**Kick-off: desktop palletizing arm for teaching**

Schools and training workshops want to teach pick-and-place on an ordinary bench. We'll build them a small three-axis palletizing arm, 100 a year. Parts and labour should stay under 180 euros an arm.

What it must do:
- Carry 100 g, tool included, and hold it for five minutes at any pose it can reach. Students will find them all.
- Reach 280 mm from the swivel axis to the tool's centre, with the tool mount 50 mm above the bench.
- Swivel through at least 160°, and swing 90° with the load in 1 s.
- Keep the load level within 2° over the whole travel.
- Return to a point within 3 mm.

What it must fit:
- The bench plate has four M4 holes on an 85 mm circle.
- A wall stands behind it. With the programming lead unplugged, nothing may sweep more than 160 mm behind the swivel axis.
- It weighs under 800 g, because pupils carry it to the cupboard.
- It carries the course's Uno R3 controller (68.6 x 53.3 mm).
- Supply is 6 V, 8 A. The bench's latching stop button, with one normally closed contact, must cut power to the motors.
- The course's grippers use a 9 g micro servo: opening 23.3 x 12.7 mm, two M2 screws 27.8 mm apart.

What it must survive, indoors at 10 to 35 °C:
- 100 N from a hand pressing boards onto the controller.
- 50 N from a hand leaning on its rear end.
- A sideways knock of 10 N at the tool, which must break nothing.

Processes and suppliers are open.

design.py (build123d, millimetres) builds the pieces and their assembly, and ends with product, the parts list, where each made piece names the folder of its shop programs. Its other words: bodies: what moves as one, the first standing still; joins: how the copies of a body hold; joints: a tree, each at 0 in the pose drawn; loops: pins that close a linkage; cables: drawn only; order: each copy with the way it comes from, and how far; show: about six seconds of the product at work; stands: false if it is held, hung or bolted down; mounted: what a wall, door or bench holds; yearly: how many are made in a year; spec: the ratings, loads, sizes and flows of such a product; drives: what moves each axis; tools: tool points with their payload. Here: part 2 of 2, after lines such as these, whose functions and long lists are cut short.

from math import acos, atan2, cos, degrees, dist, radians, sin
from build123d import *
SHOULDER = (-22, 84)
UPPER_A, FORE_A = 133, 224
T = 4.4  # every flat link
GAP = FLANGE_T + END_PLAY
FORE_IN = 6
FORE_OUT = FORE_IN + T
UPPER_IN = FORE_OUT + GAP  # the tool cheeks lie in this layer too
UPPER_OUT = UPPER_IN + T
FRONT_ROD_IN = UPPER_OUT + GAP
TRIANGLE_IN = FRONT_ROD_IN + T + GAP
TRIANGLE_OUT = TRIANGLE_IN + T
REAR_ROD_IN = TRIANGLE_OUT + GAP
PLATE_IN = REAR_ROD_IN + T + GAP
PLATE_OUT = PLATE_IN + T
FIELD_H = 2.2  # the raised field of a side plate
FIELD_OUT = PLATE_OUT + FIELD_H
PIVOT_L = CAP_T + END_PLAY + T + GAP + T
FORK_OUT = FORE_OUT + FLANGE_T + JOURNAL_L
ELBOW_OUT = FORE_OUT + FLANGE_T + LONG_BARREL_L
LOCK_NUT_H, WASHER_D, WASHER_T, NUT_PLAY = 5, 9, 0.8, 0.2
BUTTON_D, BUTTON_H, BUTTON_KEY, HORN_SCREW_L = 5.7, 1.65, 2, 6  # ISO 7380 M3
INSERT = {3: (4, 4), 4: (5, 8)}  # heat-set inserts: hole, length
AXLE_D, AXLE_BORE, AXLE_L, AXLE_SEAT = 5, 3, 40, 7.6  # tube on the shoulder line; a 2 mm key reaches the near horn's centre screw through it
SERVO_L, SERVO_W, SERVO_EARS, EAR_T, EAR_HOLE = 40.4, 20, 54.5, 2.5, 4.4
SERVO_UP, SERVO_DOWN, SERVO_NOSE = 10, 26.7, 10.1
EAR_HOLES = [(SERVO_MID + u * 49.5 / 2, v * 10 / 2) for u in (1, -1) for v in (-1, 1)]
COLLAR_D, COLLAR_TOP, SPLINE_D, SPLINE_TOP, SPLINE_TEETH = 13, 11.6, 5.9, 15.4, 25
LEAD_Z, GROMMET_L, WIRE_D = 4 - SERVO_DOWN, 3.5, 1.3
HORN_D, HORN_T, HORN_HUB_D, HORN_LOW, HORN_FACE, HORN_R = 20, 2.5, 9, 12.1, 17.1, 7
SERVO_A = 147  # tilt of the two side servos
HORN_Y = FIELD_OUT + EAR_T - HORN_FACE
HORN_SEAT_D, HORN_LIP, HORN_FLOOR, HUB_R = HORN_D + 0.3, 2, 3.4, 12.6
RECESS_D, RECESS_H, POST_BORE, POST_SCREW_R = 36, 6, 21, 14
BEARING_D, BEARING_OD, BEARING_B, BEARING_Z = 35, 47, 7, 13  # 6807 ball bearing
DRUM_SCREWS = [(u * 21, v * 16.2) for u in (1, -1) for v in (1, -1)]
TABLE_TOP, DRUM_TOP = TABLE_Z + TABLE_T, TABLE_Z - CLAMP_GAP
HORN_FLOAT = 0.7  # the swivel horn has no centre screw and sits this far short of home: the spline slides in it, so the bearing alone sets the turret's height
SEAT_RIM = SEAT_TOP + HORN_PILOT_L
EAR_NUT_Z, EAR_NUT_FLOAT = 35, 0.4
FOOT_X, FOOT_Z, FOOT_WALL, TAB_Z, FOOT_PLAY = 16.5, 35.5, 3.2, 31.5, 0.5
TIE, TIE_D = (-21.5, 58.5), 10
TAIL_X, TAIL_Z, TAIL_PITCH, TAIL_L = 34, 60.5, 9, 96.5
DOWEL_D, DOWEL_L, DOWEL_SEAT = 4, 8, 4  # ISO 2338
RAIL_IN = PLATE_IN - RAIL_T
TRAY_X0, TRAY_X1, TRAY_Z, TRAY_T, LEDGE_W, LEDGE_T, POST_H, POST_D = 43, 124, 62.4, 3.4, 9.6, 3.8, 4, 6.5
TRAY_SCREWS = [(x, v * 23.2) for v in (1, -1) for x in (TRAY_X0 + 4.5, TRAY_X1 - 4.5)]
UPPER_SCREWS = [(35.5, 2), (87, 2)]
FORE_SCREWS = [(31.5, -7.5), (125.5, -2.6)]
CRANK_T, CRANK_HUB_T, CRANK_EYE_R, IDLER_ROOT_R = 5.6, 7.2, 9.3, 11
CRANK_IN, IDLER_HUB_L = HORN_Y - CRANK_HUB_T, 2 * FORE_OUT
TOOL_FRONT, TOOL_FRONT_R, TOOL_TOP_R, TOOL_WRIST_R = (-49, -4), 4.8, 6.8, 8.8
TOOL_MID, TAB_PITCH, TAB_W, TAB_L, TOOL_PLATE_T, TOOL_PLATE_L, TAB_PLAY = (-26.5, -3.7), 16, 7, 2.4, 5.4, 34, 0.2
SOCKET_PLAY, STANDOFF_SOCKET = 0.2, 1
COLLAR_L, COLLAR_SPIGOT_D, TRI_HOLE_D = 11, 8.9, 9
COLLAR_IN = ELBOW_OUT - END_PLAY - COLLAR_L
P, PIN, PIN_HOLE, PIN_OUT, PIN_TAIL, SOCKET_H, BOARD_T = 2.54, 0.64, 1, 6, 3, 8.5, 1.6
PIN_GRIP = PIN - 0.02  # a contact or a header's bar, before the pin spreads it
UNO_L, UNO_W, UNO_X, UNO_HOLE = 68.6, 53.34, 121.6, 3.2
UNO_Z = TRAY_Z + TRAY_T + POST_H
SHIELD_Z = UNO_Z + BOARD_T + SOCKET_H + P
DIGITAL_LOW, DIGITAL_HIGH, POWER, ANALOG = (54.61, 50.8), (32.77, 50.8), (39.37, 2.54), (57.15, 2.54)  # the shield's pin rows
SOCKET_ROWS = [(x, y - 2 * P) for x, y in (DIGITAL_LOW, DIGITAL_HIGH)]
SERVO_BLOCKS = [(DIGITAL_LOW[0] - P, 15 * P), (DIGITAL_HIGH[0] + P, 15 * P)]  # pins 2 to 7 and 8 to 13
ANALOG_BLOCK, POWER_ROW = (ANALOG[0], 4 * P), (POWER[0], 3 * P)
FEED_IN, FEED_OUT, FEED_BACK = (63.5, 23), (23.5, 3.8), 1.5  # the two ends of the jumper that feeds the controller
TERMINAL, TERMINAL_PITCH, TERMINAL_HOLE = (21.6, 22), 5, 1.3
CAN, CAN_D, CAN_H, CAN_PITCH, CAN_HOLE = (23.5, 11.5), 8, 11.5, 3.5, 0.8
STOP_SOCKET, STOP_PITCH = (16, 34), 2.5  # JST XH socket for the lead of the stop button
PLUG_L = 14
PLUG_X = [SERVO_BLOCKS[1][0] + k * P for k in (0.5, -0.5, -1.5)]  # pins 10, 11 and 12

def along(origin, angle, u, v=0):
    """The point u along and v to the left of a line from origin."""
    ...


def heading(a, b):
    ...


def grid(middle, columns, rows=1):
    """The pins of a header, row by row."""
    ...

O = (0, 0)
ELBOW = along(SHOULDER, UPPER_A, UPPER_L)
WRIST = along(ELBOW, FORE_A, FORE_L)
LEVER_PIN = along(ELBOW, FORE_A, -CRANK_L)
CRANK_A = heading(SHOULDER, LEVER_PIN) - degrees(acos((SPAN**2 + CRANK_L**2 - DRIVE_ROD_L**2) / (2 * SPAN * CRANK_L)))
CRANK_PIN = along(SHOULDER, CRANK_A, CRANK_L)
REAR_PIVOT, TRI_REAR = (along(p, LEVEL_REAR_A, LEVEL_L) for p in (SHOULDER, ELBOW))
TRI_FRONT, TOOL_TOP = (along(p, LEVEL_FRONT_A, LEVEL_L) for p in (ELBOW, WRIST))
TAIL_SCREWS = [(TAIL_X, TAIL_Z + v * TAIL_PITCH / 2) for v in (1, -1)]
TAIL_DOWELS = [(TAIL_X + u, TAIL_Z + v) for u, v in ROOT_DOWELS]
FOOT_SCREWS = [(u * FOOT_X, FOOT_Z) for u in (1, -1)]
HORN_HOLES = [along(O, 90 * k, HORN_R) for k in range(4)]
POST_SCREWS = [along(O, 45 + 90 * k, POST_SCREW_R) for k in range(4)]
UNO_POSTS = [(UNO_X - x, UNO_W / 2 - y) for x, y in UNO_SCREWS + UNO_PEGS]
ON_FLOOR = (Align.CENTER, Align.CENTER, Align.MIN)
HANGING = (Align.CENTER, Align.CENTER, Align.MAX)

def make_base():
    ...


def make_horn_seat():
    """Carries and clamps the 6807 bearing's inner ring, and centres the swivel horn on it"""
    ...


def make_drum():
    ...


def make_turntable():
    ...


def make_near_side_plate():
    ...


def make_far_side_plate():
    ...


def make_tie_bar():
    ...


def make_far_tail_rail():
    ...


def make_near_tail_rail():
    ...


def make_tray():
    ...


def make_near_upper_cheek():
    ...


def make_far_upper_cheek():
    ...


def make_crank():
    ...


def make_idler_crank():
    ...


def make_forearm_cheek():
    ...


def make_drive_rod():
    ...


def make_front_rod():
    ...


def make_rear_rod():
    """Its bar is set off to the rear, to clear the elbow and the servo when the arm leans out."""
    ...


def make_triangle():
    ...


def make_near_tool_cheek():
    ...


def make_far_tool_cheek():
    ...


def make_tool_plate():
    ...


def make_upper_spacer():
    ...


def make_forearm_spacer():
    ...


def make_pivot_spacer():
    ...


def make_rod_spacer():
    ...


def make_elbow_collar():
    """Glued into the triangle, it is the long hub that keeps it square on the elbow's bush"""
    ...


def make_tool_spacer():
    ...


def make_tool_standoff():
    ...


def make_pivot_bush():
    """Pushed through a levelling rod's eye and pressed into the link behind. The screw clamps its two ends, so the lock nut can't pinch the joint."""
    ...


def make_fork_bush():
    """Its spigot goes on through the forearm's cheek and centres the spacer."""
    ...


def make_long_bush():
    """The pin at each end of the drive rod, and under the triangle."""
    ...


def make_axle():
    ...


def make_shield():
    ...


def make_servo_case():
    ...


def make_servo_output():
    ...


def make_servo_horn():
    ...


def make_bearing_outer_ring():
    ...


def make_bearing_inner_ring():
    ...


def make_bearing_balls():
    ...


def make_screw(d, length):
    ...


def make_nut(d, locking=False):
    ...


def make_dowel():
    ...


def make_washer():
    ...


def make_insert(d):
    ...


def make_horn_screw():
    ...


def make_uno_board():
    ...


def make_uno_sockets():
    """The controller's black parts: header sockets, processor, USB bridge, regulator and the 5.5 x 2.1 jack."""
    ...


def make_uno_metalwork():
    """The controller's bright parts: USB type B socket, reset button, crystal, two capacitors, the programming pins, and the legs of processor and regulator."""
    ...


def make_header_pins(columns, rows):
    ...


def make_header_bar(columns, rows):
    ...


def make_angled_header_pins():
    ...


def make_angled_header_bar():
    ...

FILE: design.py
def make_socket_strip():
    with BuildPart() as strip:
        Box(8 * P, 2.5, SOCKET_H, align=ON_FLOOR)
        with Locations(*grid(O, 8)):
            Box(PIN, PIN, PIN_TAIL, align=HANGING)
            with Locations((0, 0, SOCKET_H)):
                Box(0.9, 0.9, PIN_OUT + 0.5, align=HANGING, mode=Mode.SUBTRACT)
    return strip.part


def make_plug(poles):
    """A 2.54 mm lead plug, its mouth on z = 0; the servo's has the two bevelled edges of the JR pattern."""
    with BuildPart() as plug:
        Box(P - 0.04, poles * P - 0.04, PLUG_L, align=ON_FLOOR)
        if poles == 3:
            chamfer(plug.edges().filter_by(Axis.Z).group_by(Axis.X)[0], 0.5)
        with Locations(*grid(O, 1, poles)):
            Box(PIN_GRIP, PIN_GRIP, PIN_OUT + 0.5, align=ON_FLOOR, mode=Mode.SUBTRACT)
    return plug.part


def make_stop_socket():
    """JST XH, two poles along y: a shroud with two key slots."""
    with BuildPart() as shroud:
        Box(5.75, 7.4, 7, align=ON_FLOOR)
        with Locations((0, 0, 1.8)):
            Box(4.15, 5.8, 5.2, align=ON_FLOOR, mode=Mode.SUBTRACT)
        with Locations((2.5, 0, 3.2)), GridLocations(1, 4, 1, 2):
            Box(1, 1.2, 3.8, align=ON_FLOOR, mode=Mode.SUBTRACT)
        with Locations((0, 0, -PIN_TAIL)), GridLocations(1, STOP_PITCH, 1, 2):
            Box(PIN, PIN, PIN_TAIL + PIN_OUT, align=ON_FLOOR)
    return shroud.part


def make_terminal_housing():
    """Two poles along y; the wires enter from -x."""
    with BuildPart() as housing:
        with BuildSketch(Plane.XZ):
            Polygon((-4, 0), (3.6, 0), (3.6, 6.4), (3.2, 10), (-2.6, 10), (-4, 6.4), align=None)
        extrude(amount=TERMINAL_PITCH, both=True)
        with GridLocations(1, TERMINAL_PITCH, 1, 2):
            with Locations((-0.8, 0, 1.2)):
                Box(6.4, 3.8, 5.2, align=ON_FLOOR, mode=Mode.SUBTRACT)
            with Locations((0, 0, 6)):
                Cylinder(1.9, 4, align=ON_FLOOR, mode=Mode.SUBTRACT)
            Cylinder(0.5, 1.2, align=ON_FLOOR, mode=Mode.SUBTRACT)
    return housing.part


def make_terminal_clamps():
    with BuildPart() as clamps:
        with GridLocations(1, TERMINAL_PITCH, 1, 2):
            with Locations((0, 0, 1.2)):
                Box(4.8, 3.8, 5.2, align=ON_FLOOR)
                Cylinder(0.5, 5, align=HANGING)
            with Locations((0, 0, 2)):
                Box(6, 2.4, 3.2, align=ON_FLOOR, mode=Mode.SUBTRACT)
            with Locations((0, 0, 6.4)):
                Cylinder(1.8, 1.8, align=ON_FLOOR)
            with Locations((0, 0, 8.2)):
                Box(0.6, 4, 1.6, mode=Mode.SUBTRACT)
    return clamps.part


def make_capacitor():
    with BuildPart() as can:
        Cylinder(CAN_D / 2, CAN_H, align=ON_FLOOR)
        fillet(can.edges().group_by(Axis.Z)[-1], 1)
        with GridLocations(CAN_PITCH, 1, 2, 1):
            Cylinder(0.3, PIN_TAIL, align=HANGING)
    return can.part


# ---------------------------------------------------------------- where each copy lies, in the order of assembly
UP, DOWN, NEAR, FAR, REAR = (0, 0, 1), (0, 0, -1), (0, -1, 0), (0, 1, 0), (1, 0, 0)
PLACES, BODIES, JOINS = {}, {}, []


def at(point, y):
    return (point[0], y, point[1])


def facing(way, point, y, angle=0):
    """A place on the side view's point at depth y: the piece's z looks NEAR or FAR, its x lies at angle."""
    return Location(Plane(at(point, y), at(along(O, angle, 1), 0), way))


def copy(piece, body, place):
    PLACES.setdefault(piece, []).append(place)
    name = f"{piece}-{len(PLACES[piece])}"
    BODIES.setdefault(body, []).append(name)
    return name


def put(names, way, travel=60):
    """way is a direction, or a list of moves from the copy's place outward."""
    return {"put": names, "path": way} if isinstance(way, list) else {"put": names, "from": way, "travel": travel}


def fit(piece, body, places, way, travel=60):
    """One step: copies of a piece come from way."""
    return put([copy(piece, body, p) for p in (places if isinstance(places, list) else [places])], way, travel)


def group(name, steps, way, travel=80):
    """Steps that are done aside, and the step that brings the result in."""
    return [{"group": name, "steps": steps}, put(["@" + name], way, travel)]


def servo(place, body, way):
    return put([copy("Servo case", "turret", place), copy("Servo output", body, place * HORN_TURN[body])], way)


def ear_screws(place, length, way, holes=EAR_HOLES):
    """The two at the lead's end step round its grommet."""
    end = place.position
    path = [tuple(Vector(way) * (length + 1)), tuple((place * Pos(6, 0, 0)).position - end), tuple(Vector(way) * 40)]
    seats = {u > 0: [place * Pos(x, y, 0) * FLIP for x, y in holes if x == u] for u, _ in holes}
    return [fit(f"Screw M4x{length}", "turret", seats[True], path), fit(f"Screw M4x{length}", "turret", seats[False], way)]


def horn(place, body, way):
    place = place * HORN_TURN[body]
    return [fit("Servo horn", body, place, way), fit("Horn screw", body, place * Pos(0, 0, HORN_FACE), way)]


def horn_screws(place, body, way):
    return fit("Horn screw", body, [place * HORN_TURN[body] * Pos(x, y, HORN_FACE + HORN_FLOOR) for x, y in HORN_HOLES], way)


def screws(length, body, points, head_y):
    """M4 screws across the arm, from the side of their heads."""
    way = NEAR if head_y < 0 else FAR
    return fit(f"Screw M4x{length}", body, [facing(way, p, head_y) for p in points], way)


def nuts(body, points, y, way=FAR):
    return fit("Nut M4", body, [facing(way, p, y) for p in points], way, 8)


def pressed(piece, body, place, seats, way, travel=25):
    """One copy that is a press fit in each of seats."""
    name = copy(piece, body, place)
    JOINS.extend([name, seat, "press"] for seat in seats)
    return put([name], way, travel)


def tail_root(side, way):
    """A tail rail goes onto its two dowels from the inside, which is way, and is bolted."""
    plate_y = -way[1] * PLATE_IN
    return [*[pressed("Tail dowel", "turret", facing(way, p, plate_y - way[1] * DOWEL_SEAT), [f"{side} side plate-1"], way) for p in TAIL_DOWELS],
            fit(f"{side} tail rail", "turret", facing(NEAR, (TAIL_X, TAIL_Z), plate_y), way),
            screws(12, "turret", TAIL_SCREWS, -way[1] * PLATE_OUT),
            nuts("turret", TAIL_SCREWS, -way[1] * RAIL_IN, way)]


def pivot(screw, body, point, near_y, far_y, nut_way=FAR):
    """A pivot's screw and lock nut on a stack from near_y to far_y."""
    return [fit(screw, body, facing(NEAR, point, near_y), NEAR), fit("Lock nut M4", body, facing(FAR, point, far_y), nut_way, 8)]


def fork_pivot(name, screw, point, near_y):
    """A pivot through the forearm. A washer keeps each outer eye on its bush; both are threaded on the screw."""
    return [*group(name, [
                fit(screw, "forearm", facing(NEAR, point, near_y - WASHER_T), NEAR),
                fit("Washer M4", "forearm", facing(NEAR, point, near_y), FAR)], NEAR),
            fit("Washer M4", "forearm", facing(FAR, point, FORK_OUT), FAR, 10),
            fit("Lock nut M4", "forearm", facing(FAR, point, FORK_OUT + WASHER_T), FAR, 8)]


def soldered(pieces, middle, below=False):
    """One part of the shield, which may be drawn as several pieces."""
    place = SHIELD_PLACE * (Pos(*middle, 0) * Rot(180, 0, 0) if below else Pos(*middle, BOARD_T))
    names = [copy(piece, "turret", place) for piece in pieces]
    JOINS.append([names[-1], "Shield-1", "solder"])
    if pieces[0].startswith("Header"):
        JOINS.append([*names[::-1], "press"])
    return put(names, DOWN if below else UP, 20)


def header(size):
    return [f"Header bar {size}", f"Header pins {size}"]


SWIVEL_SERVO = Location(Plane((0, 0, TABLE_TOP + EAR_T), (-1, 0, 0), DOWN))
SWIVEL_HORN = SWIVEL_SERVO * Pos(0, 0, HORN_FLOAT)
NEAR_SERVO = facing(FAR, SHOULDER, -FIELD_OUT - EAR_T, SERVO_A)
FAR_SERVO = facing(NEAR, SHOULDER, FIELD_OUT + EAR_T, SERVO_A)
UNO_PLACE, SHIELD_PLACE = (Location((UNO_X, UNO_W / 2, z), (0, 0, 180)) for z in (UNO_Z, SHIELD_Z))
PLUG_PLACES = [SHIELD_PLACE * Pos(x, SERVO_BLOCKS[1][1], BOARD_T + P) for x in PLUG_X]
JUMPER_PLACES = [SHIELD_PLACE * Pos(*FEED_IN, BOARD_T + P), SHIELD_PLACE * Pos(FEED_OUT[0] - FEED_BACK - P, FEED_OUT[1], BOARD_T + P / 2) * Rot(0, -90, 0)]
UPPER_POINTS = [along(SHOULDER, UPPER_A, *p) for p in UPPER_SCREWS]
FORE_POINTS = [along(ELBOW, FORE_A, *p) for p in FORE_SCREWS]
TOOL_TIP = along(WRIST, 0, *TOOL_FRONT)
TOOL_POINT = along(WRIST, 0, *TOOL_MID)
DRIVE_ROD_A = heading(CRANK_PIN, LEVER_PIN)
LEDGE_Z = TRAY_Z - LEDGE_T
FLIP = Rot(180, 0, 0)
HORN_TURN = {"base": Rot(0, 0, 0), "upper arm": Rot(0, 0, SERVO_A - UPPER_A), "crank": Rot(0, 0, CRANK_A - SERVO_A)}

ORDER = [
    *group("pedestal", [
        fit("Base", "base", Location(), UP),
        *group("drum", [
            fit("Drum", "turret", Location(), UP),
            put([copy(f"Bearing {part}", body, Pos(0, 0, BEARING_Z)) for part, body in (("outer ring", "turret"), ("balls", "turret"), ("inner ring", "base"))], UP)], UP),
        *group("horn seat", [
            fit("Horn seat", "base", Location(), UP),
            fit("Insert M3", "base", [Pos(*p, SEAT_RIM) for p in POST_SCREWS], UP),
            fit("Servo horn", "base", SWIVEL_HORN, UP),
            horn_screws(SWIVEL_HORN, "base", DOWN)], UP),
        fit("Screw M3x20", "base", [Pos(*p, RECESS_H) * FLIP for p in POST_SCREWS], DOWN),
        *group("turntable", [
            fit("Turntable", "turret", Location(), UP),
            *[fit("Nut M4", "turret", [Pos(-u, v, EAR_NUT_Z) * FLIP for u, v in pair], [(way * 12, 0, 0), (0, 0, 30)]) for pair, way in ((EAR_HOLES[:2], 1), (EAR_HOLES[2:], -1))]], UP),
        fit("Tapping screw", "turret", [Pos(*p, TABLE_TOP) for p in DRUM_SCREWS], UP),
        servo(SWIVEL_SERVO, "base", UP),  # its spline finds the horn and centres it on the bearing before its ears are screwed down
        *ear_screws(SWIVEL_SERVO, 12, UP),
        fit("Nut M4", "turret", [facing(way, p, -way[1] * (PLATE_IN - FOOT_WALL), 30) for way in (NEAR, FAR) for p in FOOT_SCREWS], UP)], UP),
    # The ear screws of both side servos stay slack until both plates are screwed down: the axle lines the servos up in their windows, and then they are tightened.
    *group("near side", [
        fit("Near side plate", "turret", facing(NEAR, O, -PLATE_IN), NEAR),
        servo(NEAR_SERVO, "upper arm", NEAR),
        *ear_screws(NEAR_SERVO, 16, NEAR, EAR_HOLES[1:3]),
        fit("Lock nut M4", "turret", [NEAR_SERVO * Pos(u, v, EAR_T + FIELD_H + T) * Rot(0, 0, 30) for u, v in EAR_HOLES[1:3]], FAR),
        *tail_root("Near", FAR),
        *horn(NEAR_SERVO, "upper arm", FAR),
        *group("near cheek", [
            fit("Near upper cheek", "upper arm", facing(NEAR, SHOULDER, -UPPER_IN, UPPER_A), FAR),
            fit("Axle", "upper arm", facing(FAR, SHOULDER, -UPPER_IN - AXLE_SEAT), FAR)], FAR),
        horn_screws(NEAR_SERVO, "upper arm", FAR),
        fit("Idler crank", "crank", facing(FAR, SHOULDER, -FORE_OUT, CRANK_A), FAR)], NEAR, 120),
    screws(12, "turret", FOOT_SCREWS, -PLATE_OUT),
    *group("forearm", [
        fit("Forearm cheek", "forearm", facing(NEAR, ELBOW, FORE_OUT, FORE_A), NEAR),
        *[pressed("Fork bush", "forearm", facing(FAR, p, FORE_OUT), ["Forearm cheek-1"], FAR) for p in (ELBOW, WRIST)],
        fit("Pivot spacer", "forearm", [facing(NEAR, p, FORE_IN) for p in (ELBOW, WRIST)], NEAR),
        *group("drive rod", [  # each eye is captive between its bush's flange and a spacer
            fit("Drive rod", "drive rod", facing(NEAR, CRANK_PIN, FORE_IN - GAP, DRIVE_ROD_A), NEAR),
            pressed("Long bush", "crank", facing(NEAR, CRANK_PIN, FORE_IN), ["Rod spacer-1", "Idler crank-1"], FAR),
            pressed("Long bush", "forearm", facing(NEAR, LEVER_PIN, FORE_IN), ["Rod spacer-2", "Forearm cheek-1", "Forearm cheek-2"], FAR),
            *[fit("Rod spacer", body, facing(FAR, p, -FORE_IN), NEAR) for body, p in (("crank", CRANK_PIN), ("forearm", LEVER_PIN))]], NEAR),
        *group("forearm cheek", [
            fit("Forearm cheek", "forearm", facing(NEAR, ELBOW, -FORE_IN, FORE_A), NEAR),
            pressed("Long bush", "forearm", facing(NEAR, ELBOW, -FORE_OUT), ["Forearm cheek-2"], NEAR),
            pressed("Fork bush", "forearm", facing(NEAR, WRIST, -FORE_OUT), ["Forearm cheek-2"], NEAR),
            screws(25, "forearm", FORE_POINTS, -FORE_OUT),
            fit("Forearm spacer", "forearm", [facing(NEAR, p, FORE_IN) for p in FORE_POINTS], FAR)], NEAR),
        nuts("forearm", FORE_POINTS, FORE_OUT),
        fit("Screw M4x30", "forearm", facing(NEAR, LEVER_PIN, -FORE_OUT), NEAR),
        fit("Washer M4", "forearm", facing(FAR, LEVER_PIN, FORE_OUT), FAR, 12),
        fit("Lock nut M4", "forearm", facing(FAR, LEVER_PIN, FORE_OUT + WASHER_T), FAR, 10)], FAR),
    fit("Pivot spacer", "crank", facing(FAR, CRANK_PIN, FORE_IN), FAR),
    screws(35, "upper arm", UPPER_POINTS, -UPPER_OUT),
    fit("Upper spacer", "upper arm", [facing(NEAR, p, UPPER_IN) for p in UPPER_POINTS], FAR),
    fit("Far upper cheek", "upper arm", facing(NEAR, SHOULDER, UPPER_OUT, UPPER_A), FAR),
    nuts("upper arm", UPPER_POINTS, UPPER_OUT),
    *group("far side", [
        fit("Far side plate", "turret", facing(NEAR, O, PLATE_IN), FAR),
        servo(FAR_SERVO, "crank", FAR),
        *ear_screws(FAR_SERVO, 16, FAR),
        fit("Lock nut M4", "turret", [FAR_SERVO * Pos(u, v, EAR_T + FIELD_H + T) * Rot(0, 0, 30) for u, v in EAR_HOLES], NEAR),
        *horn(FAR_SERVO, "crank", NEAR),
        fit("Crank", "crank", facing(FAR, SHOULDER, CRANK_IN, CRANK_A), NEAR),
        horn_screws(FAR_SERVO, "crank", NEAR),
        *tail_root("Far", NEAR),
        *group("tie bar", [
            fit("Tie bar", "turret", facing(NEAR, TIE, PLATE_IN), NEAR),
            *[fit("Insert M4", "turret", facing(way, TIE, way[1] * PLATE_IN), way) for way in (NEAR, FAR)]], NEAR),
        screws(16, "turret", [TIE], FIELD_OUT)], FAR, 120),
    screws(12, "turret", FOOT_SCREWS, PLATE_OUT),
    screws(16, "turret", [TIE], -FIELD_OUT),
    *pivot("Screw M4x40", "crank", CRANK_PIN, -FORE_OUT, CRANK_IN + CRANK_T),
    *group("triangle", [
        fit("Triangle", "triangle", facing(NEAR, ELBOW, -TRIANGLE_IN), NEAR),
        fit("Elbow collar", "triangle", facing(NEAR, ELBOW, -COLLAR_IN), FAR)], NEAR),
    *fork_pivot("elbow screw", "Elbow screw", ELBOW, -ELBOW_OUT),
    fit("Rear rod", "rear rod", facing(NEAR, REAR_PIVOT, -REAR_ROD_IN, UPPER_A), UP, 80),
    pressed("Pivot bush", "turret", facing(NEAR, REAR_PIVOT, PIVOT_L - PLATE_OUT), ["Near side plate-1"], [(0, PIVOT_L, 0), (30, 0, 50)]),
    pressed("Pivot bush", "triangle", facing(FAR, TRI_REAR, -TRIANGLE_IN - PIVOT_L), ["Triangle-1"], NEAR),
    *pivot("Screw M4x16", "turret", REAR_PIVOT, -PLATE_OUT, PIVOT_L - PLATE_OUT, [(0, 6.6, 0), (30, 0, 50)]),
    *pivot("Screw M4x16", "triangle", TRI_REAR, -TRIANGLE_IN - PIVOT_L, -TRIANGLE_IN, [(0, 5.8, 0), (40, 0, 0)]),
    *group("far tool cheek", [
        fit("Far tool cheek", "tool mount", facing(NEAR, WRIST, UPPER_OUT), NEAR),
        fit("Tool plate", "tool mount", Pos(TOOL_POINT[0], 0, TOOL_POINT[1] - TOOL_PLATE_T / 2), NEAR),
        fit("Tool standoff", "tool mount", facing(NEAR, TOOL_TOP, UPPER_IN + STANDOFF_SOCKET), NEAR)], FAR),
    *group("near tool cheek", [
        fit("Near tool cheek", "tool mount", facing(NEAR, WRIST, -UPPER_IN), NEAR),
        screws(35, "tool mount", [TOOL_TIP], -UPPER_OUT),
        fit("Tool spacer", "tool mount", facing(NEAR, TOOL_TIP, UPPER_IN), FAR)], NEAR),
    nuts("tool mount", [TOOL_TIP], UPPER_OUT),
    *fork_pivot("wrist screw", "Screw M4x40", WRIST, -FORK_OUT),
    fit("Front rod", "front rod", facing(NEAR, TRI_FRONT, -FRONT_ROD_IN, FORE_A), UP, 80),
    pressed("Pivot bush", "triangle", facing(NEAR, TRI_FRONT, PIVOT_L - TRIANGLE_OUT), ["Triangle-1"], FAR),
    pressed("Pivot bush", "tool mount", facing(FAR, TOOL_TOP, -UPPER_IN - PIVOT_L), ["Near tool cheek-1"], NEAR),
    *pivot("Screw M4x16", "triangle", TRI_FRONT, -TRIANGLE_OUT, PIVOT_L - TRIANGLE_OUT),
    *pivot("Screw M4x45", "tool mount", TOOL_TOP, -UPPER_IN - PIVOT_L, UPPER_OUT),
    fit("Tray", "turret", Pos(0, 0, TRAY_Z), UP),
    fit("Screw M3x10", "turret", [Pos(*p, TRAY_Z + TRAY_T) for p in TRAY_SCREWS], UP),
    fit("Nut M3", "turret", [Pos(*p, LEDGE_Z) * FLIP for p in TRAY_SCREWS], DOWN, 15),
    put([copy(f"Uno {part}", "turret", UNO_PLACE) for part in ("board", "sockets", "metalwork")], UP),
    fit("Screw M3x16", "turret", Pos(*UNO_POSTS[0], UNO_Z + BOARD_T), UP),
    fit("Screw M3x12", "turret", Pos(*UNO_POSTS[1], UNO_Z + BOARD_T), UP),
    fit("Nut M3", "turret", [Pos(*p, z) * FLIP for p, z in zip(UNO_POSTS, (LEDGE_Z, TRAY_Z))], DOWN, 15),
    *group("shield", [
        fit("Shield", "turret", SHIELD_PLACE, UP),
        *[soldered(header("1x8"), m, below=True) for m in (DIGITAL_LOW, DIGITAL_HIGH)],
        *[soldered(header("1x6"), m, below=True) for m in (POWER, ANALOG)],
        soldered(header("1x6"), POWER_ROW),
        *[soldered(header("3x6"), m) for m in (*SERVO_BLOCKS, ANALOG_BLOCK)],
        soldered(header("1x2"), FEED_IN),
        soldered(header("angled"), FEED_OUT),
        *[soldered(["Socket strip"], m) for m in SOCKET_ROWS],
        soldered(["Stop socket"], STOP_SOCKET),
        soldered(["Terminal housing", "Terminal clamps"], TERMINAL),
        soldered(["Capacitor"], CAN)], UP),
    *[fit("Servo plug", "turret", place, UP) for place in PLUG_PLACES],
    *[fit("Jumper plug", "turret", place, way) for place, way in zip(JUMPER_PLACES, (UP, REAR))],
]
JOINS += [["Axle-1", "Near upper cheek-1", "glue"]]  # epoxy; the axle carries no torque, and is shut in at both ends
JOINS += [["Elbow collar-1", "Triangle-1", "glue"], ["Tool plate-1", "Far tool cheek-1", "glue"]]  # epoxy; the near tool cheek stays free to come off the wrist
# The inserts are knurled and melted in; the sockets and plugs grip their pins with spring contacts
JOINS += [[f"Insert M3-{k}", "Horn seat-1", "press"] for k in (1, 2, 3, 4)]
JOINS += [[f"Insert M4-{k}", "Tie bar-1", "press"] for k in (1, 2)]
JOINS += [[f"Header pins {size}-{k}", "Uno sockets-1", "press"] for size in ("1x8", "1x6") for k in (1, 2)]
JOINS += [[f"Servo plug-{k}", "Header pins 3x6-2", "press"] for k in (1, 2, 3)]
JOINS += [["Jumper plug-1", "Header pins 1x2-1", "press"], ["Jumper plug-2", "Header pins angled-1", "press"]]


def placed(piece, shape):
    return [place * shape for place in PLACES[piece]]


if __name__ == "__main__":
    assembly = Compound(children=[
        *placed("Base", make_base()),  # Base
        *placed("Horn seat", make_horn_seat()),  # Horn seat
        *placed("Drum", make_drum()),  # Drum
        *placed("Turntable", make_turntable()),  # Turntable
        *placed("Near side plate", make_near_side_plate()),  # Near side plate
        *placed("Far side plate", make_far_side_plate()),  # Far side plate
        *placed("Tie bar", make_tie_bar()),  # Tie bar
        *placed("Near tail rail", make_near_tail_rail()),  # Near tail rail
        *placed("Far tail rail", make_far_tail_rail()),  # Far tail rail
        *placed("Tray", make_tray()),  # Tray
        *placed("Near upper cheek", make_near_upper_cheek()),  # Near upper cheek
        *placed("Far upper cheek", make_far_upper_cheek()),  # Far upper cheek
        *placed("Upper spacer", make_upper_spacer()),  # Upper spacer
        *placed("Crank", make_crank()),  # Crank
        *placed("Idler crank", make_idler_crank()),  # Idler crank
        *placed("Forearm cheek", make_forearm_cheek()),  # Forearm cheek
        *placed("Forearm spacer", make_forearm_spacer()),  # Forearm spacer
        *placed("Pivot spacer", make_pivot_spacer()),  # Pivot spacer
        *placed("Drive rod", make_drive_rod()),  # Drive rod
        *placed("Rear rod", make_rear_rod()),  # Rear rod
        *placed("Front rod", make_front_rod()),  # Front rod
        *placed("Rod spacer", make_rod_spacer()),  # Rod spacer
        *placed("Triangle", make_triangle()),  # Triangle
        *placed("Elbow collar", make_elbow_collar()),  # Elbow collar
        *placed("Near tool cheek", make_near_tool_cheek()),  # Near tool cheek
        *placed("Far tool cheek", make_far_tool_cheek()),  # Far tool cheek

        *placed("Tool plate", make_tool_plate()),  # Tool plate
        *placed("Tool spacer", make_tool_spacer()),  # Tool spacer
        *placed("Tool standoff", make_tool_standoff()),  # Tool standoff
        *placed("Pivot bush", make_pivot_bush()),  # Pivot bush
        *placed("Fork bush", make_fork_bush()),  # Fork bush
        *placed("Long bush", make_long_bush()),  # Long bush
        *placed("Shield", make_shield()),  # Shield
        *placed("Servo case", make_servo_case()),  # Servo case
        *placed("Servo output", make_servo_output()),  # Servo output
        *placed("Servo horn", make_servo_horn()),  # Servo horn
        *placed("Bearing outer ring", make_bearing_outer_ring()),  # Bearing outer ring
        *placed("Bearing inner ring", make_bearing_inner_ring()),  # Bearing inner ring
        *placed("Bearing balls", make_bearing_balls()),  # Bearing balls
        *placed("Axle", make_axle()),  # Axle
        *placed("Uno board", make_uno_board()),  # Uno board
        *placed("Uno sockets", make_uno_sockets()),  # Uno sockets
        *placed("Uno metalwork", make_uno_metalwork()),  # Uno metalwork
        *placed("Header bar 1x8", make_header_bar(8, 1)),  # Header bar 1x8
        *placed("Header pins 1x8", make_header_pins(8, 1)),  # Header pins 1x8
        *placed("Header bar 1x6", make_header_bar(6, 1)),  # Header bar 1x6
        *placed("Header pins 1x6", make_header_pins(6, 1)),  # Header pins 1x6
        *placed("Header bar 3x6", make_header_bar(6, 3)),  # Header bar 3x6
        *placed("Header pins 3x6", make_header_pins(6, 3)),  # Header pins 3x6
        *placed("Header bar 1x2", make_header_bar(1, 2)),  # Header bar 1x2
        *placed("Header pins 1x2", make_header_pins(1, 2)),  # Header pins 1x2
        *placed("Header bar angled", make_angled_header_bar()),  # Header bar angled
        *placed("Header pins angled", make_angled_header_pins()),  # Header pins angled
        *placed("Socket strip", make_socket_strip()),  # Socket strip
        *placed("Stop socket", make_stop_socket()),  # Stop socket
        *placed("Terminal housing", make_terminal_housing()),  # Terminal housing
        *placed("Terminal clamps", make_terminal_clamps()),  # Terminal clamps
        *placed("Capacitor", make_capacitor()),  # Capacitor
        *placed("Servo plug", make_plug(3)),  # Servo plug
        *placed("Jumper plug", make_plug(2)),  # Jumper plug
        *placed("Horn screw", make_horn_screw()),  # Horn screw
        *placed("Screw M3x10", make_screw(3, 10)),  # Screw M3x10
        *placed("Screw M3x12", make_screw(3, 12)),  # Screw M3x12
        *placed("Screw M3x16", make_screw(3, 16)),  # Screw M3x16
        *placed("Screw M3x20", make_screw(3, 20)),  # Screw M3x20
        *placed("Screw M4x12", make_screw(4, 12)),  # Screw M4x12
        *placed("Screw M4x16", make_screw(4, 16)),  # Screw M4x16
        *placed("Screw M4x25", make_screw(4, 25)),  # Screw M4x25
        *placed("Screw M4x30", make_screw(4, 30)),  # Screw M4x30
        *placed("Screw M4x35", make_screw(4, 35)),  # Screw M4x35
        *placed("Screw M4x40", make_screw(4, 40)),  # Screw M4x40
        *placed("Screw M4x45", make_screw(4, 45)),  # Screw M4x45
        *placed("Elbow screw", make_screw(4, 50)),  # Elbow screw
        *placed("Tapping screw", make_screw(2.9, 19)),  # Tapping screw
        *placed("Nut M3", make_nut(3)),  # Nut M3
        *placed("Nut M4", make_nut(4)),  # Nut M4
        *placed("Lock nut M4", make_nut(4, locking=True)),  # Lock nut M4
        *placed("Tail dowel", make_dowel()),  # Tail dowel
        *placed("Washer M4", make_washer()),  # Washer M4
        *placed("Insert M3", make_insert(3)),  # Insert M3
        *placed("Insert M4", make_insert(4)),  # Insert M4
    ])

PRINTED = ["Base", "Horn seat", "Drum", "Turntable", "Near side plate", "Far side plate", "Tie bar", "Near tail rail", "Far tail rail", "Tray", "Near upper cheek", "Far upper cheek",
           "Upper spacer", "Crank", "Idler crank", "Forearm cheek", "Forearm spacer", "Pivot spacer", "Drive rod", "Rear rod", "Front rod", "Rod spacer", "Triangle", "Elbow collar",
           "Near tool cheek", "Far tool cheek", "Tool plate", "Tool spacer"]
SERVO = "hobby servo standard 60 g, digital, 180 deg, 2 N m"
BEARING = "thin section bearing 6807, 35 x 47 x 7, radial, 3.8 kN"
UNO = "Arduino Uno R3 controller module, 5 V, with USB socket"
HEADERS = {"1x8": 8, "1x6": 6, "3x6": 18, "1x2": 2, "angled": 2}
PITCH_AXIS = [0, -1, 0]


def made(piece, material, finish):
    return {"folder": piece.lower().replace(" ", "_"), "material": material, "finish": finish}


def bought(name, material, finish, grams, **more):
    return {"bought": name, "material": material, "finish": finish, "grams": grams, **more}


def m3_hole(x, y, z0, z1):
    return {"male": False, "d": 3, "pitch": 0.5, "from": [x, y, z0], "to": [x, y, z1]}


def wires(points, first, last, across, finishes):
    """Wires side by side on a curve through points, from heading first to heading last. across: from wire to wire at each end; the flat lead twists evenly between."""
    curve, count = Spline(*points, tangents=(first, last), tangent_scalars=(1, 1)), 3 * len(points)
    ways, sides = [curve % (k / count) for k in range(count + 1)], [Vector(across[0])]
    for way in ways[1:]:
        sides.append((sides[-1] - way * sides[-1].dot(way)).normalized())
    twist = degrees(atan2(sides[-1].cross(Vector(across[1])).dot(ways[-1]), sides[-1].dot(Vector(across[1]))))
    sides = [side.rotate(Axis((0, 0, 0), way), twist * k / count) * (P if k == count else WIRE_D) for k, (side, way) in enumerate(zip(sides, ways))]
    return [{"d": WIRE_D, "finish": finish, "through": [["turret", tuple(curve @ (k / count) + sides[k] * (n - (len(finishes) - 1) / 2)), tuple(ways[k])] for k in range(count + 1)]}
            for n, finish in enumerate(finishes)]


def servo_lead(place, points, plug):
    """Signal, supply and ground, from a servo's grommet to its plug."""
    outlet = Plane(place * Pos(SERVO_NOSE + GROMMET_L, 0, LEAD_Z))
    return wires([outlet.origin, *points, (plug * Pos(0, 0, PLUG_L)).position], outlet.x_dir, DOWN, (outlet.y_dir, FAR), ("orange plastic", "red plastic", "brown plastic"))


CURL = [(-38.5, 59.5, 92.5), (-41, 52, 85), (-42, 43, 74), (-40, 34, 63), (-33, 26, 53), (-20, 22, 48.5), (10, 21, 49)]  # round a side plate's front edge and under the tie bar
SHOULDER_LEAD = [*[(x, -y, z) for x, y, z in CURL], (42, -12, 48), (68, 6, 46.5), (85, 22, 46), (92.5, 31, 48), (94.5, 37, 58), (95, 36, 76), (97, 31, 92), (98.5, 23, 101), (98.5, 12, 107),
                 (95, 2, 111), (89.5, -7.5, 108)]
ELBOW_LEAD = [*CURL, (42, 19, 52), (70, 19, 53), (90, 21, 52.5), (98.5, 30.5, 49), (100.5, 37, 58), (101, 36, 76), (105, 31, 92), (111, 25, 101.5), (115, 16, 111), (112, 8, 116), (105, 0, 115),
              (95, -8.5, 109)]
SWIVEL_LEAD = [(-19.5, 6.5, 65), (-15, 13, 64), (-6, 15.5, 61), (15, 15, 56), (42, 10, 54), (72, 9, 54), (96, 15, 52.5), (105, 30, 48.5), (106.5, 37, 58), (107, 36, 76), (113, 31, 92),
               (118, 26, 103), (120, 20, 115), (114.5, 13, 127), (100, 6, 135), (86, -1, 130.5), (80.8, -6, 121.5), (82, -10, 111)]
JUMPER = [(62, 5, 108), (73, 8, 110.5), (89.5, 13, 112), (102, 17, 109), (112.5, 19, 103), (120, 22, 95.5), (121, 23, 88.5)]


def hinge(name, on, moves, point, y=0, **more):
    return {"name": name, "type": "hinge", "on": on, "moves": moves, "at": at(point, y), "axis": PITCH_AXIS, **more}


product = {
    "name": "3D-printed palletizing desktop arm",
    "yearly": 100,
    "pieces": {
        **{piece: made(piece, "PLA", "#17143a plastic") for piece in PRINTED},
        **{piece: made(piece, "aluminium 6061-T6", "aluminium") for piece in ("Pivot bush", "Fork bush", "Long bush")},
        "Tool standoff": made("Tool standoff", "brass C360", "brass"),
        "Axle": made("Axle", "stainless steel 304", "stainless steel"),
        "Shield": made("Shield", "FR4", "#24348c plastic"),
        "Servo case": bought(SERVO, "pa6, glass-filled", "black plastic", 58.8),
        "Servo output": bought(SERVO, "brass", "brass", 1.2, threads=[m3_hole(0, 0, SPLINE_TOP, SPLINE_TOP - 5.3)]),
        "Servo horn": bought("disc horn 20 mm, 25 teeth, 4 x M3", "aluminium", "#2030c0 paint", 2.4, threads=[m3_hole(x, y, HORN_FACE, HORN_FACE - HORN_T) for x, y in HORN_HOLES]),
        "Bearing outer ring": bought(BEARING, "bearing steel", "ground steel", 13.5),
        "Bearing inner ring": bought(BEARING, "bearing steel", "ground steel", 11.5),
        "Bearing balls": bought(BEARING, "steel balls in a brass cage", "brass", 3.5),
        "Uno board": bought(UNO, "FR4", "#1f4aa8 paint", 12),
        "Uno sockets": bought(UNO, "pbt", "black plastic", 8),
        "Uno metalwork": bought(UNO, "tinned steel", "tin", 5),
        **{f"Header bar {size}": bought(f"pin header {size}, 2.54 mm pitch, 3 A", "pbt", "black plastic", round(0.02 * n, 2)) for size, n in HEADERS.items()},
        **{f"Header pins {size}": bought(f"pin header {size}, 2.54 mm pitch, 3 A", "brass", "tin", round(0.04 * n, 2)) for size, n in HEADERS.items()},
        "Socket strip": bought("socket strip, 8 contacts at 2.54 mm, square tails, 3 A", "pbt with brass contacts", "black plastic", 0.7),
        "Stop socket": bought("JST XH socket, 2 poles at 2.5 mm, shrouded and keyed, 3 A", "pa66 with brass contacts", "black plastic", 0.2),
        "Terminal housing": bought("screw terminal for the supply, 2 poles at 5 mm, 10 A", "pa66", "green plastic", 0.5),
        "Terminal clamps": bought("screw terminal for the supply, 2 poles at 5 mm, 10 A", "brass, tinned", "tin", 1.2),
        "Capacitor": bought("electrolytic capacitor 1000 uF 10 V, 8 x 11.5", "aluminium", "#2050c0 plastic", 1),
        "Servo plug": bought("servo lead plug, 3 poles, 2.54 mm, 3 A", "pbt", "black plastic", 0.4),  # it comes on the servo's lead
        "Jumper plug": bought("jumper lead plug, 2 poles, 2.54 mm, 3 A", "pbt", "black plastic", 0.3),
        **{piece: {"bought": piece.replace("Screw", "ISO7045")} for piece in PLACES if piece.startswith("Screw")},
        "Elbow screw": bought("DIN 7985 pan head screw, M4 x 50, cross recess", "zinc steel", "zinc steel", 5.5, threads=[{"male": True, "d": 4, "pitch": 0.7, "from": [0, 0, 0], "to": [0, 0, -50]}]),
        "Horn screw": {"bought": f"ISO7380 M3x{HORN_SCREW_L}"},  # these, and all screws with a plain nut or an insert, take a drop of threadlocker
        "Tapping screw": {"bought": "TAPPING 2.9x19"},
        "Nut M3": {"bought": "ISO4032 M3"},
        "Nut M4": {"bought": "ISO4032 M4"},
        "Lock nut M4": {"bought": "ISO10511 M4"},
        "Tail dowel": {"bought": f"ISO2338 {DOWEL_D}x{DOWEL_L}"},
        "Washer M4": {"bought": "ISO7089 M4"},
        **{f"Insert M{d}": {"bought": f"INSERT M{d}x{length}"} for d, (_, length) in INSERT.items()},
    },
    "bodies": BODIES,
    "joins": JOINS,
    "joints": [
        {"name": "swivel", "type": "hinge", "on": "base", "moves": "turret", "at": [0, 0, BEARING_Z + BEARING_B / 2], "axis": UP, "range": [-90, 90]},
        # Shoulder and elbow limit each other: the controller keeps the crank 52 to 178 degrees behind the upper arm, and the tool above the bench;
        # the shoulder's last 5 degrees serve only beyond the bench's edge. "after" gives one setting of the other axis at which the links stay clear
        hinge("shoulder", "turret", "upper arm", SHOULDER, -HORN_Y, range=[-61, 47], after={"elbow": -22}),
        hinge("elbow", "turret", "crank", SHOULDER, HORN_Y, range=[-33, 57], after={"shoulder": 12}),
        hinge("elbow pin", "upper arm", "forearm", ELBOW),
        hinge("crank pin", "crank", "drive rod", CRANK_PIN, FORE_IN - GAP - T / 2),
        hinge("rear rod pivot", "turret", "rear rod", REAR_PIVOT, -REAR_ROD_IN - T / 2),
        hinge("triangle pivot", "forearm", "triangle", ELBOW, -COLLAR_IN - COLLAR_L / 2),
        hinge("front rod pivot", "triangle", "front rod", TRI_FRONT, -FRONT_ROD_IN - T / 2),
        hinge("wrist", "forearm", "tool mount", WRIST),
    ],
    "loops": [
        {"between": ["drive rod", "forearm"], "at": at(LEVER_PIN, FORE_IN - GAP - T / 2), "axis": PITCH_AXIS},
        {"between": ["rear rod", "triangle"], "at": at(TRI_REAR, -REAR_ROD_IN - T / 2), "axis": PITCH_AXIS},
        {"between": ["front rod", "tool mount"], "at": at(TOOL_TOP, -FRONT_ROD_IN - T / 2), "axis": PITCH_AXIS},
    ],
    # Direct drive. The servo stalls at 2 N m and runs 375 degrees a second on 6.8 V; these are its figures on 6 V: peak is the stall torque, rated a third of it, speed without load.
    # Arm and payload ask at most 0.44 N m of the shoulder, and 0.23 N m of the elbow.
    "drives": [{"joint": joint, "by": [f"Servo case-{k}", f"Servo output-{k}"], "rated": 0.58, "peak": 1.75, "speed": 330} for joint, k in (("swivel", 1), ("shoulder", 2), ("elbow", 3))],
    "tools": [{"on": "Tool plate-1", "at": at(TOOL_POINT, 0), "payload_kg": 0.1}],
    # Supply: 6 V
    # Servo rail: 6 V through the stop MOSFET, then a 2.5 A fuse for each axis (0.6 A holding the payload, 2.3 A at stall) and one for the spare headers; each opens at 5 A.
    # Stop: a latching mushroom button with one NC contact stands on the bench with the supply, and plugs into the stop socket. Pressed, unplugged or with its lead cut,
    # it turns the MOSFET off. Input A0 reads the servo rail
    # Logic rail: 0.5 A fuse, jumper, step-up converter to 8.4 V (0.1 A, from 3 V in), the controller's VIN; its own regulator gives 5 V. The converter's diode keeps
    # USB and the controller's jack off the servo rail. The jumper's two wires are in parallel, so its plugs go on either way round.
    # Each servo holds its driver and its potentiometer. Pulses: swivel from pin 10, shoulder from pin 11, elbow from pin 12, each by its own 320 mm lead.
    # A servo plug has its supply in the middle: turned round, it does no harm.
    # These leads ride on the turret and cross no joint. The supply, stop and USB leads are tied to the rails' end holes, with slack for the swivel
    "cables": [
        *servo_lead(SWIVEL_SERVO, SWIVEL_LEAD, PLUG_PLACES[0]),
        *servo_lead(NEAR_SERVO, SHOULDER_LEAD, PLUG_PLACES[1]),
        *servo_lead(FAR_SERVO, ELBOW_LEAD, PLUG_PLACES[2]),
        *wires([(JUMPER_PLACES[0] * Pos(0, 0, PLUG_L)).position, *JUMPER, (JUMPER_PLACES[1] * Pos(0, 0, PLUG_L)).position], UP, (-1, 0, 0), (FAR, FAR), ("#5a2a9a plastic", "#e88a80 plastic")),
    ],
    "stands": False,
    "mounted": ["Base-1"],
    "order": ORDER,
    "show": [
        {"move": {"swivel": -50, "shoulder": -15, "elbow": -18}, "seconds": 1},
        {"move": {"shoulder": 18, "elbow": 12}, "seconds": 1},
        {"move": {"shoulder": -25, "elbow": -25}, "seconds": 1},
        {"move": {"swivel": 50}, "seconds": 1.3},
        {"move": {"shoulder": 10, "elbow": 28}, "seconds": 1},
        {"move": {"swivel": 0, "shoulder": 0, "elbow": 0}, "seconds": 1},
    ],
    "spec": {
        "grams": 620,
        "volts": 6,
        # A hand pressing the shield home, a hand leaning on the tail's end, and a knock on the tool mount
        "loads": [{"on": "Tray-1", "newtons": 100, "way": DOWN}, {"on": "Near tail rail-1", "newtons": 50, "way": DOWN, "at": [TAIL_X + TAIL_L, -PLATE_IN, TAIL_Z]},
                  {"on": "Tool plate-1", "newtons": 10, "way": FAR}],
    },
}
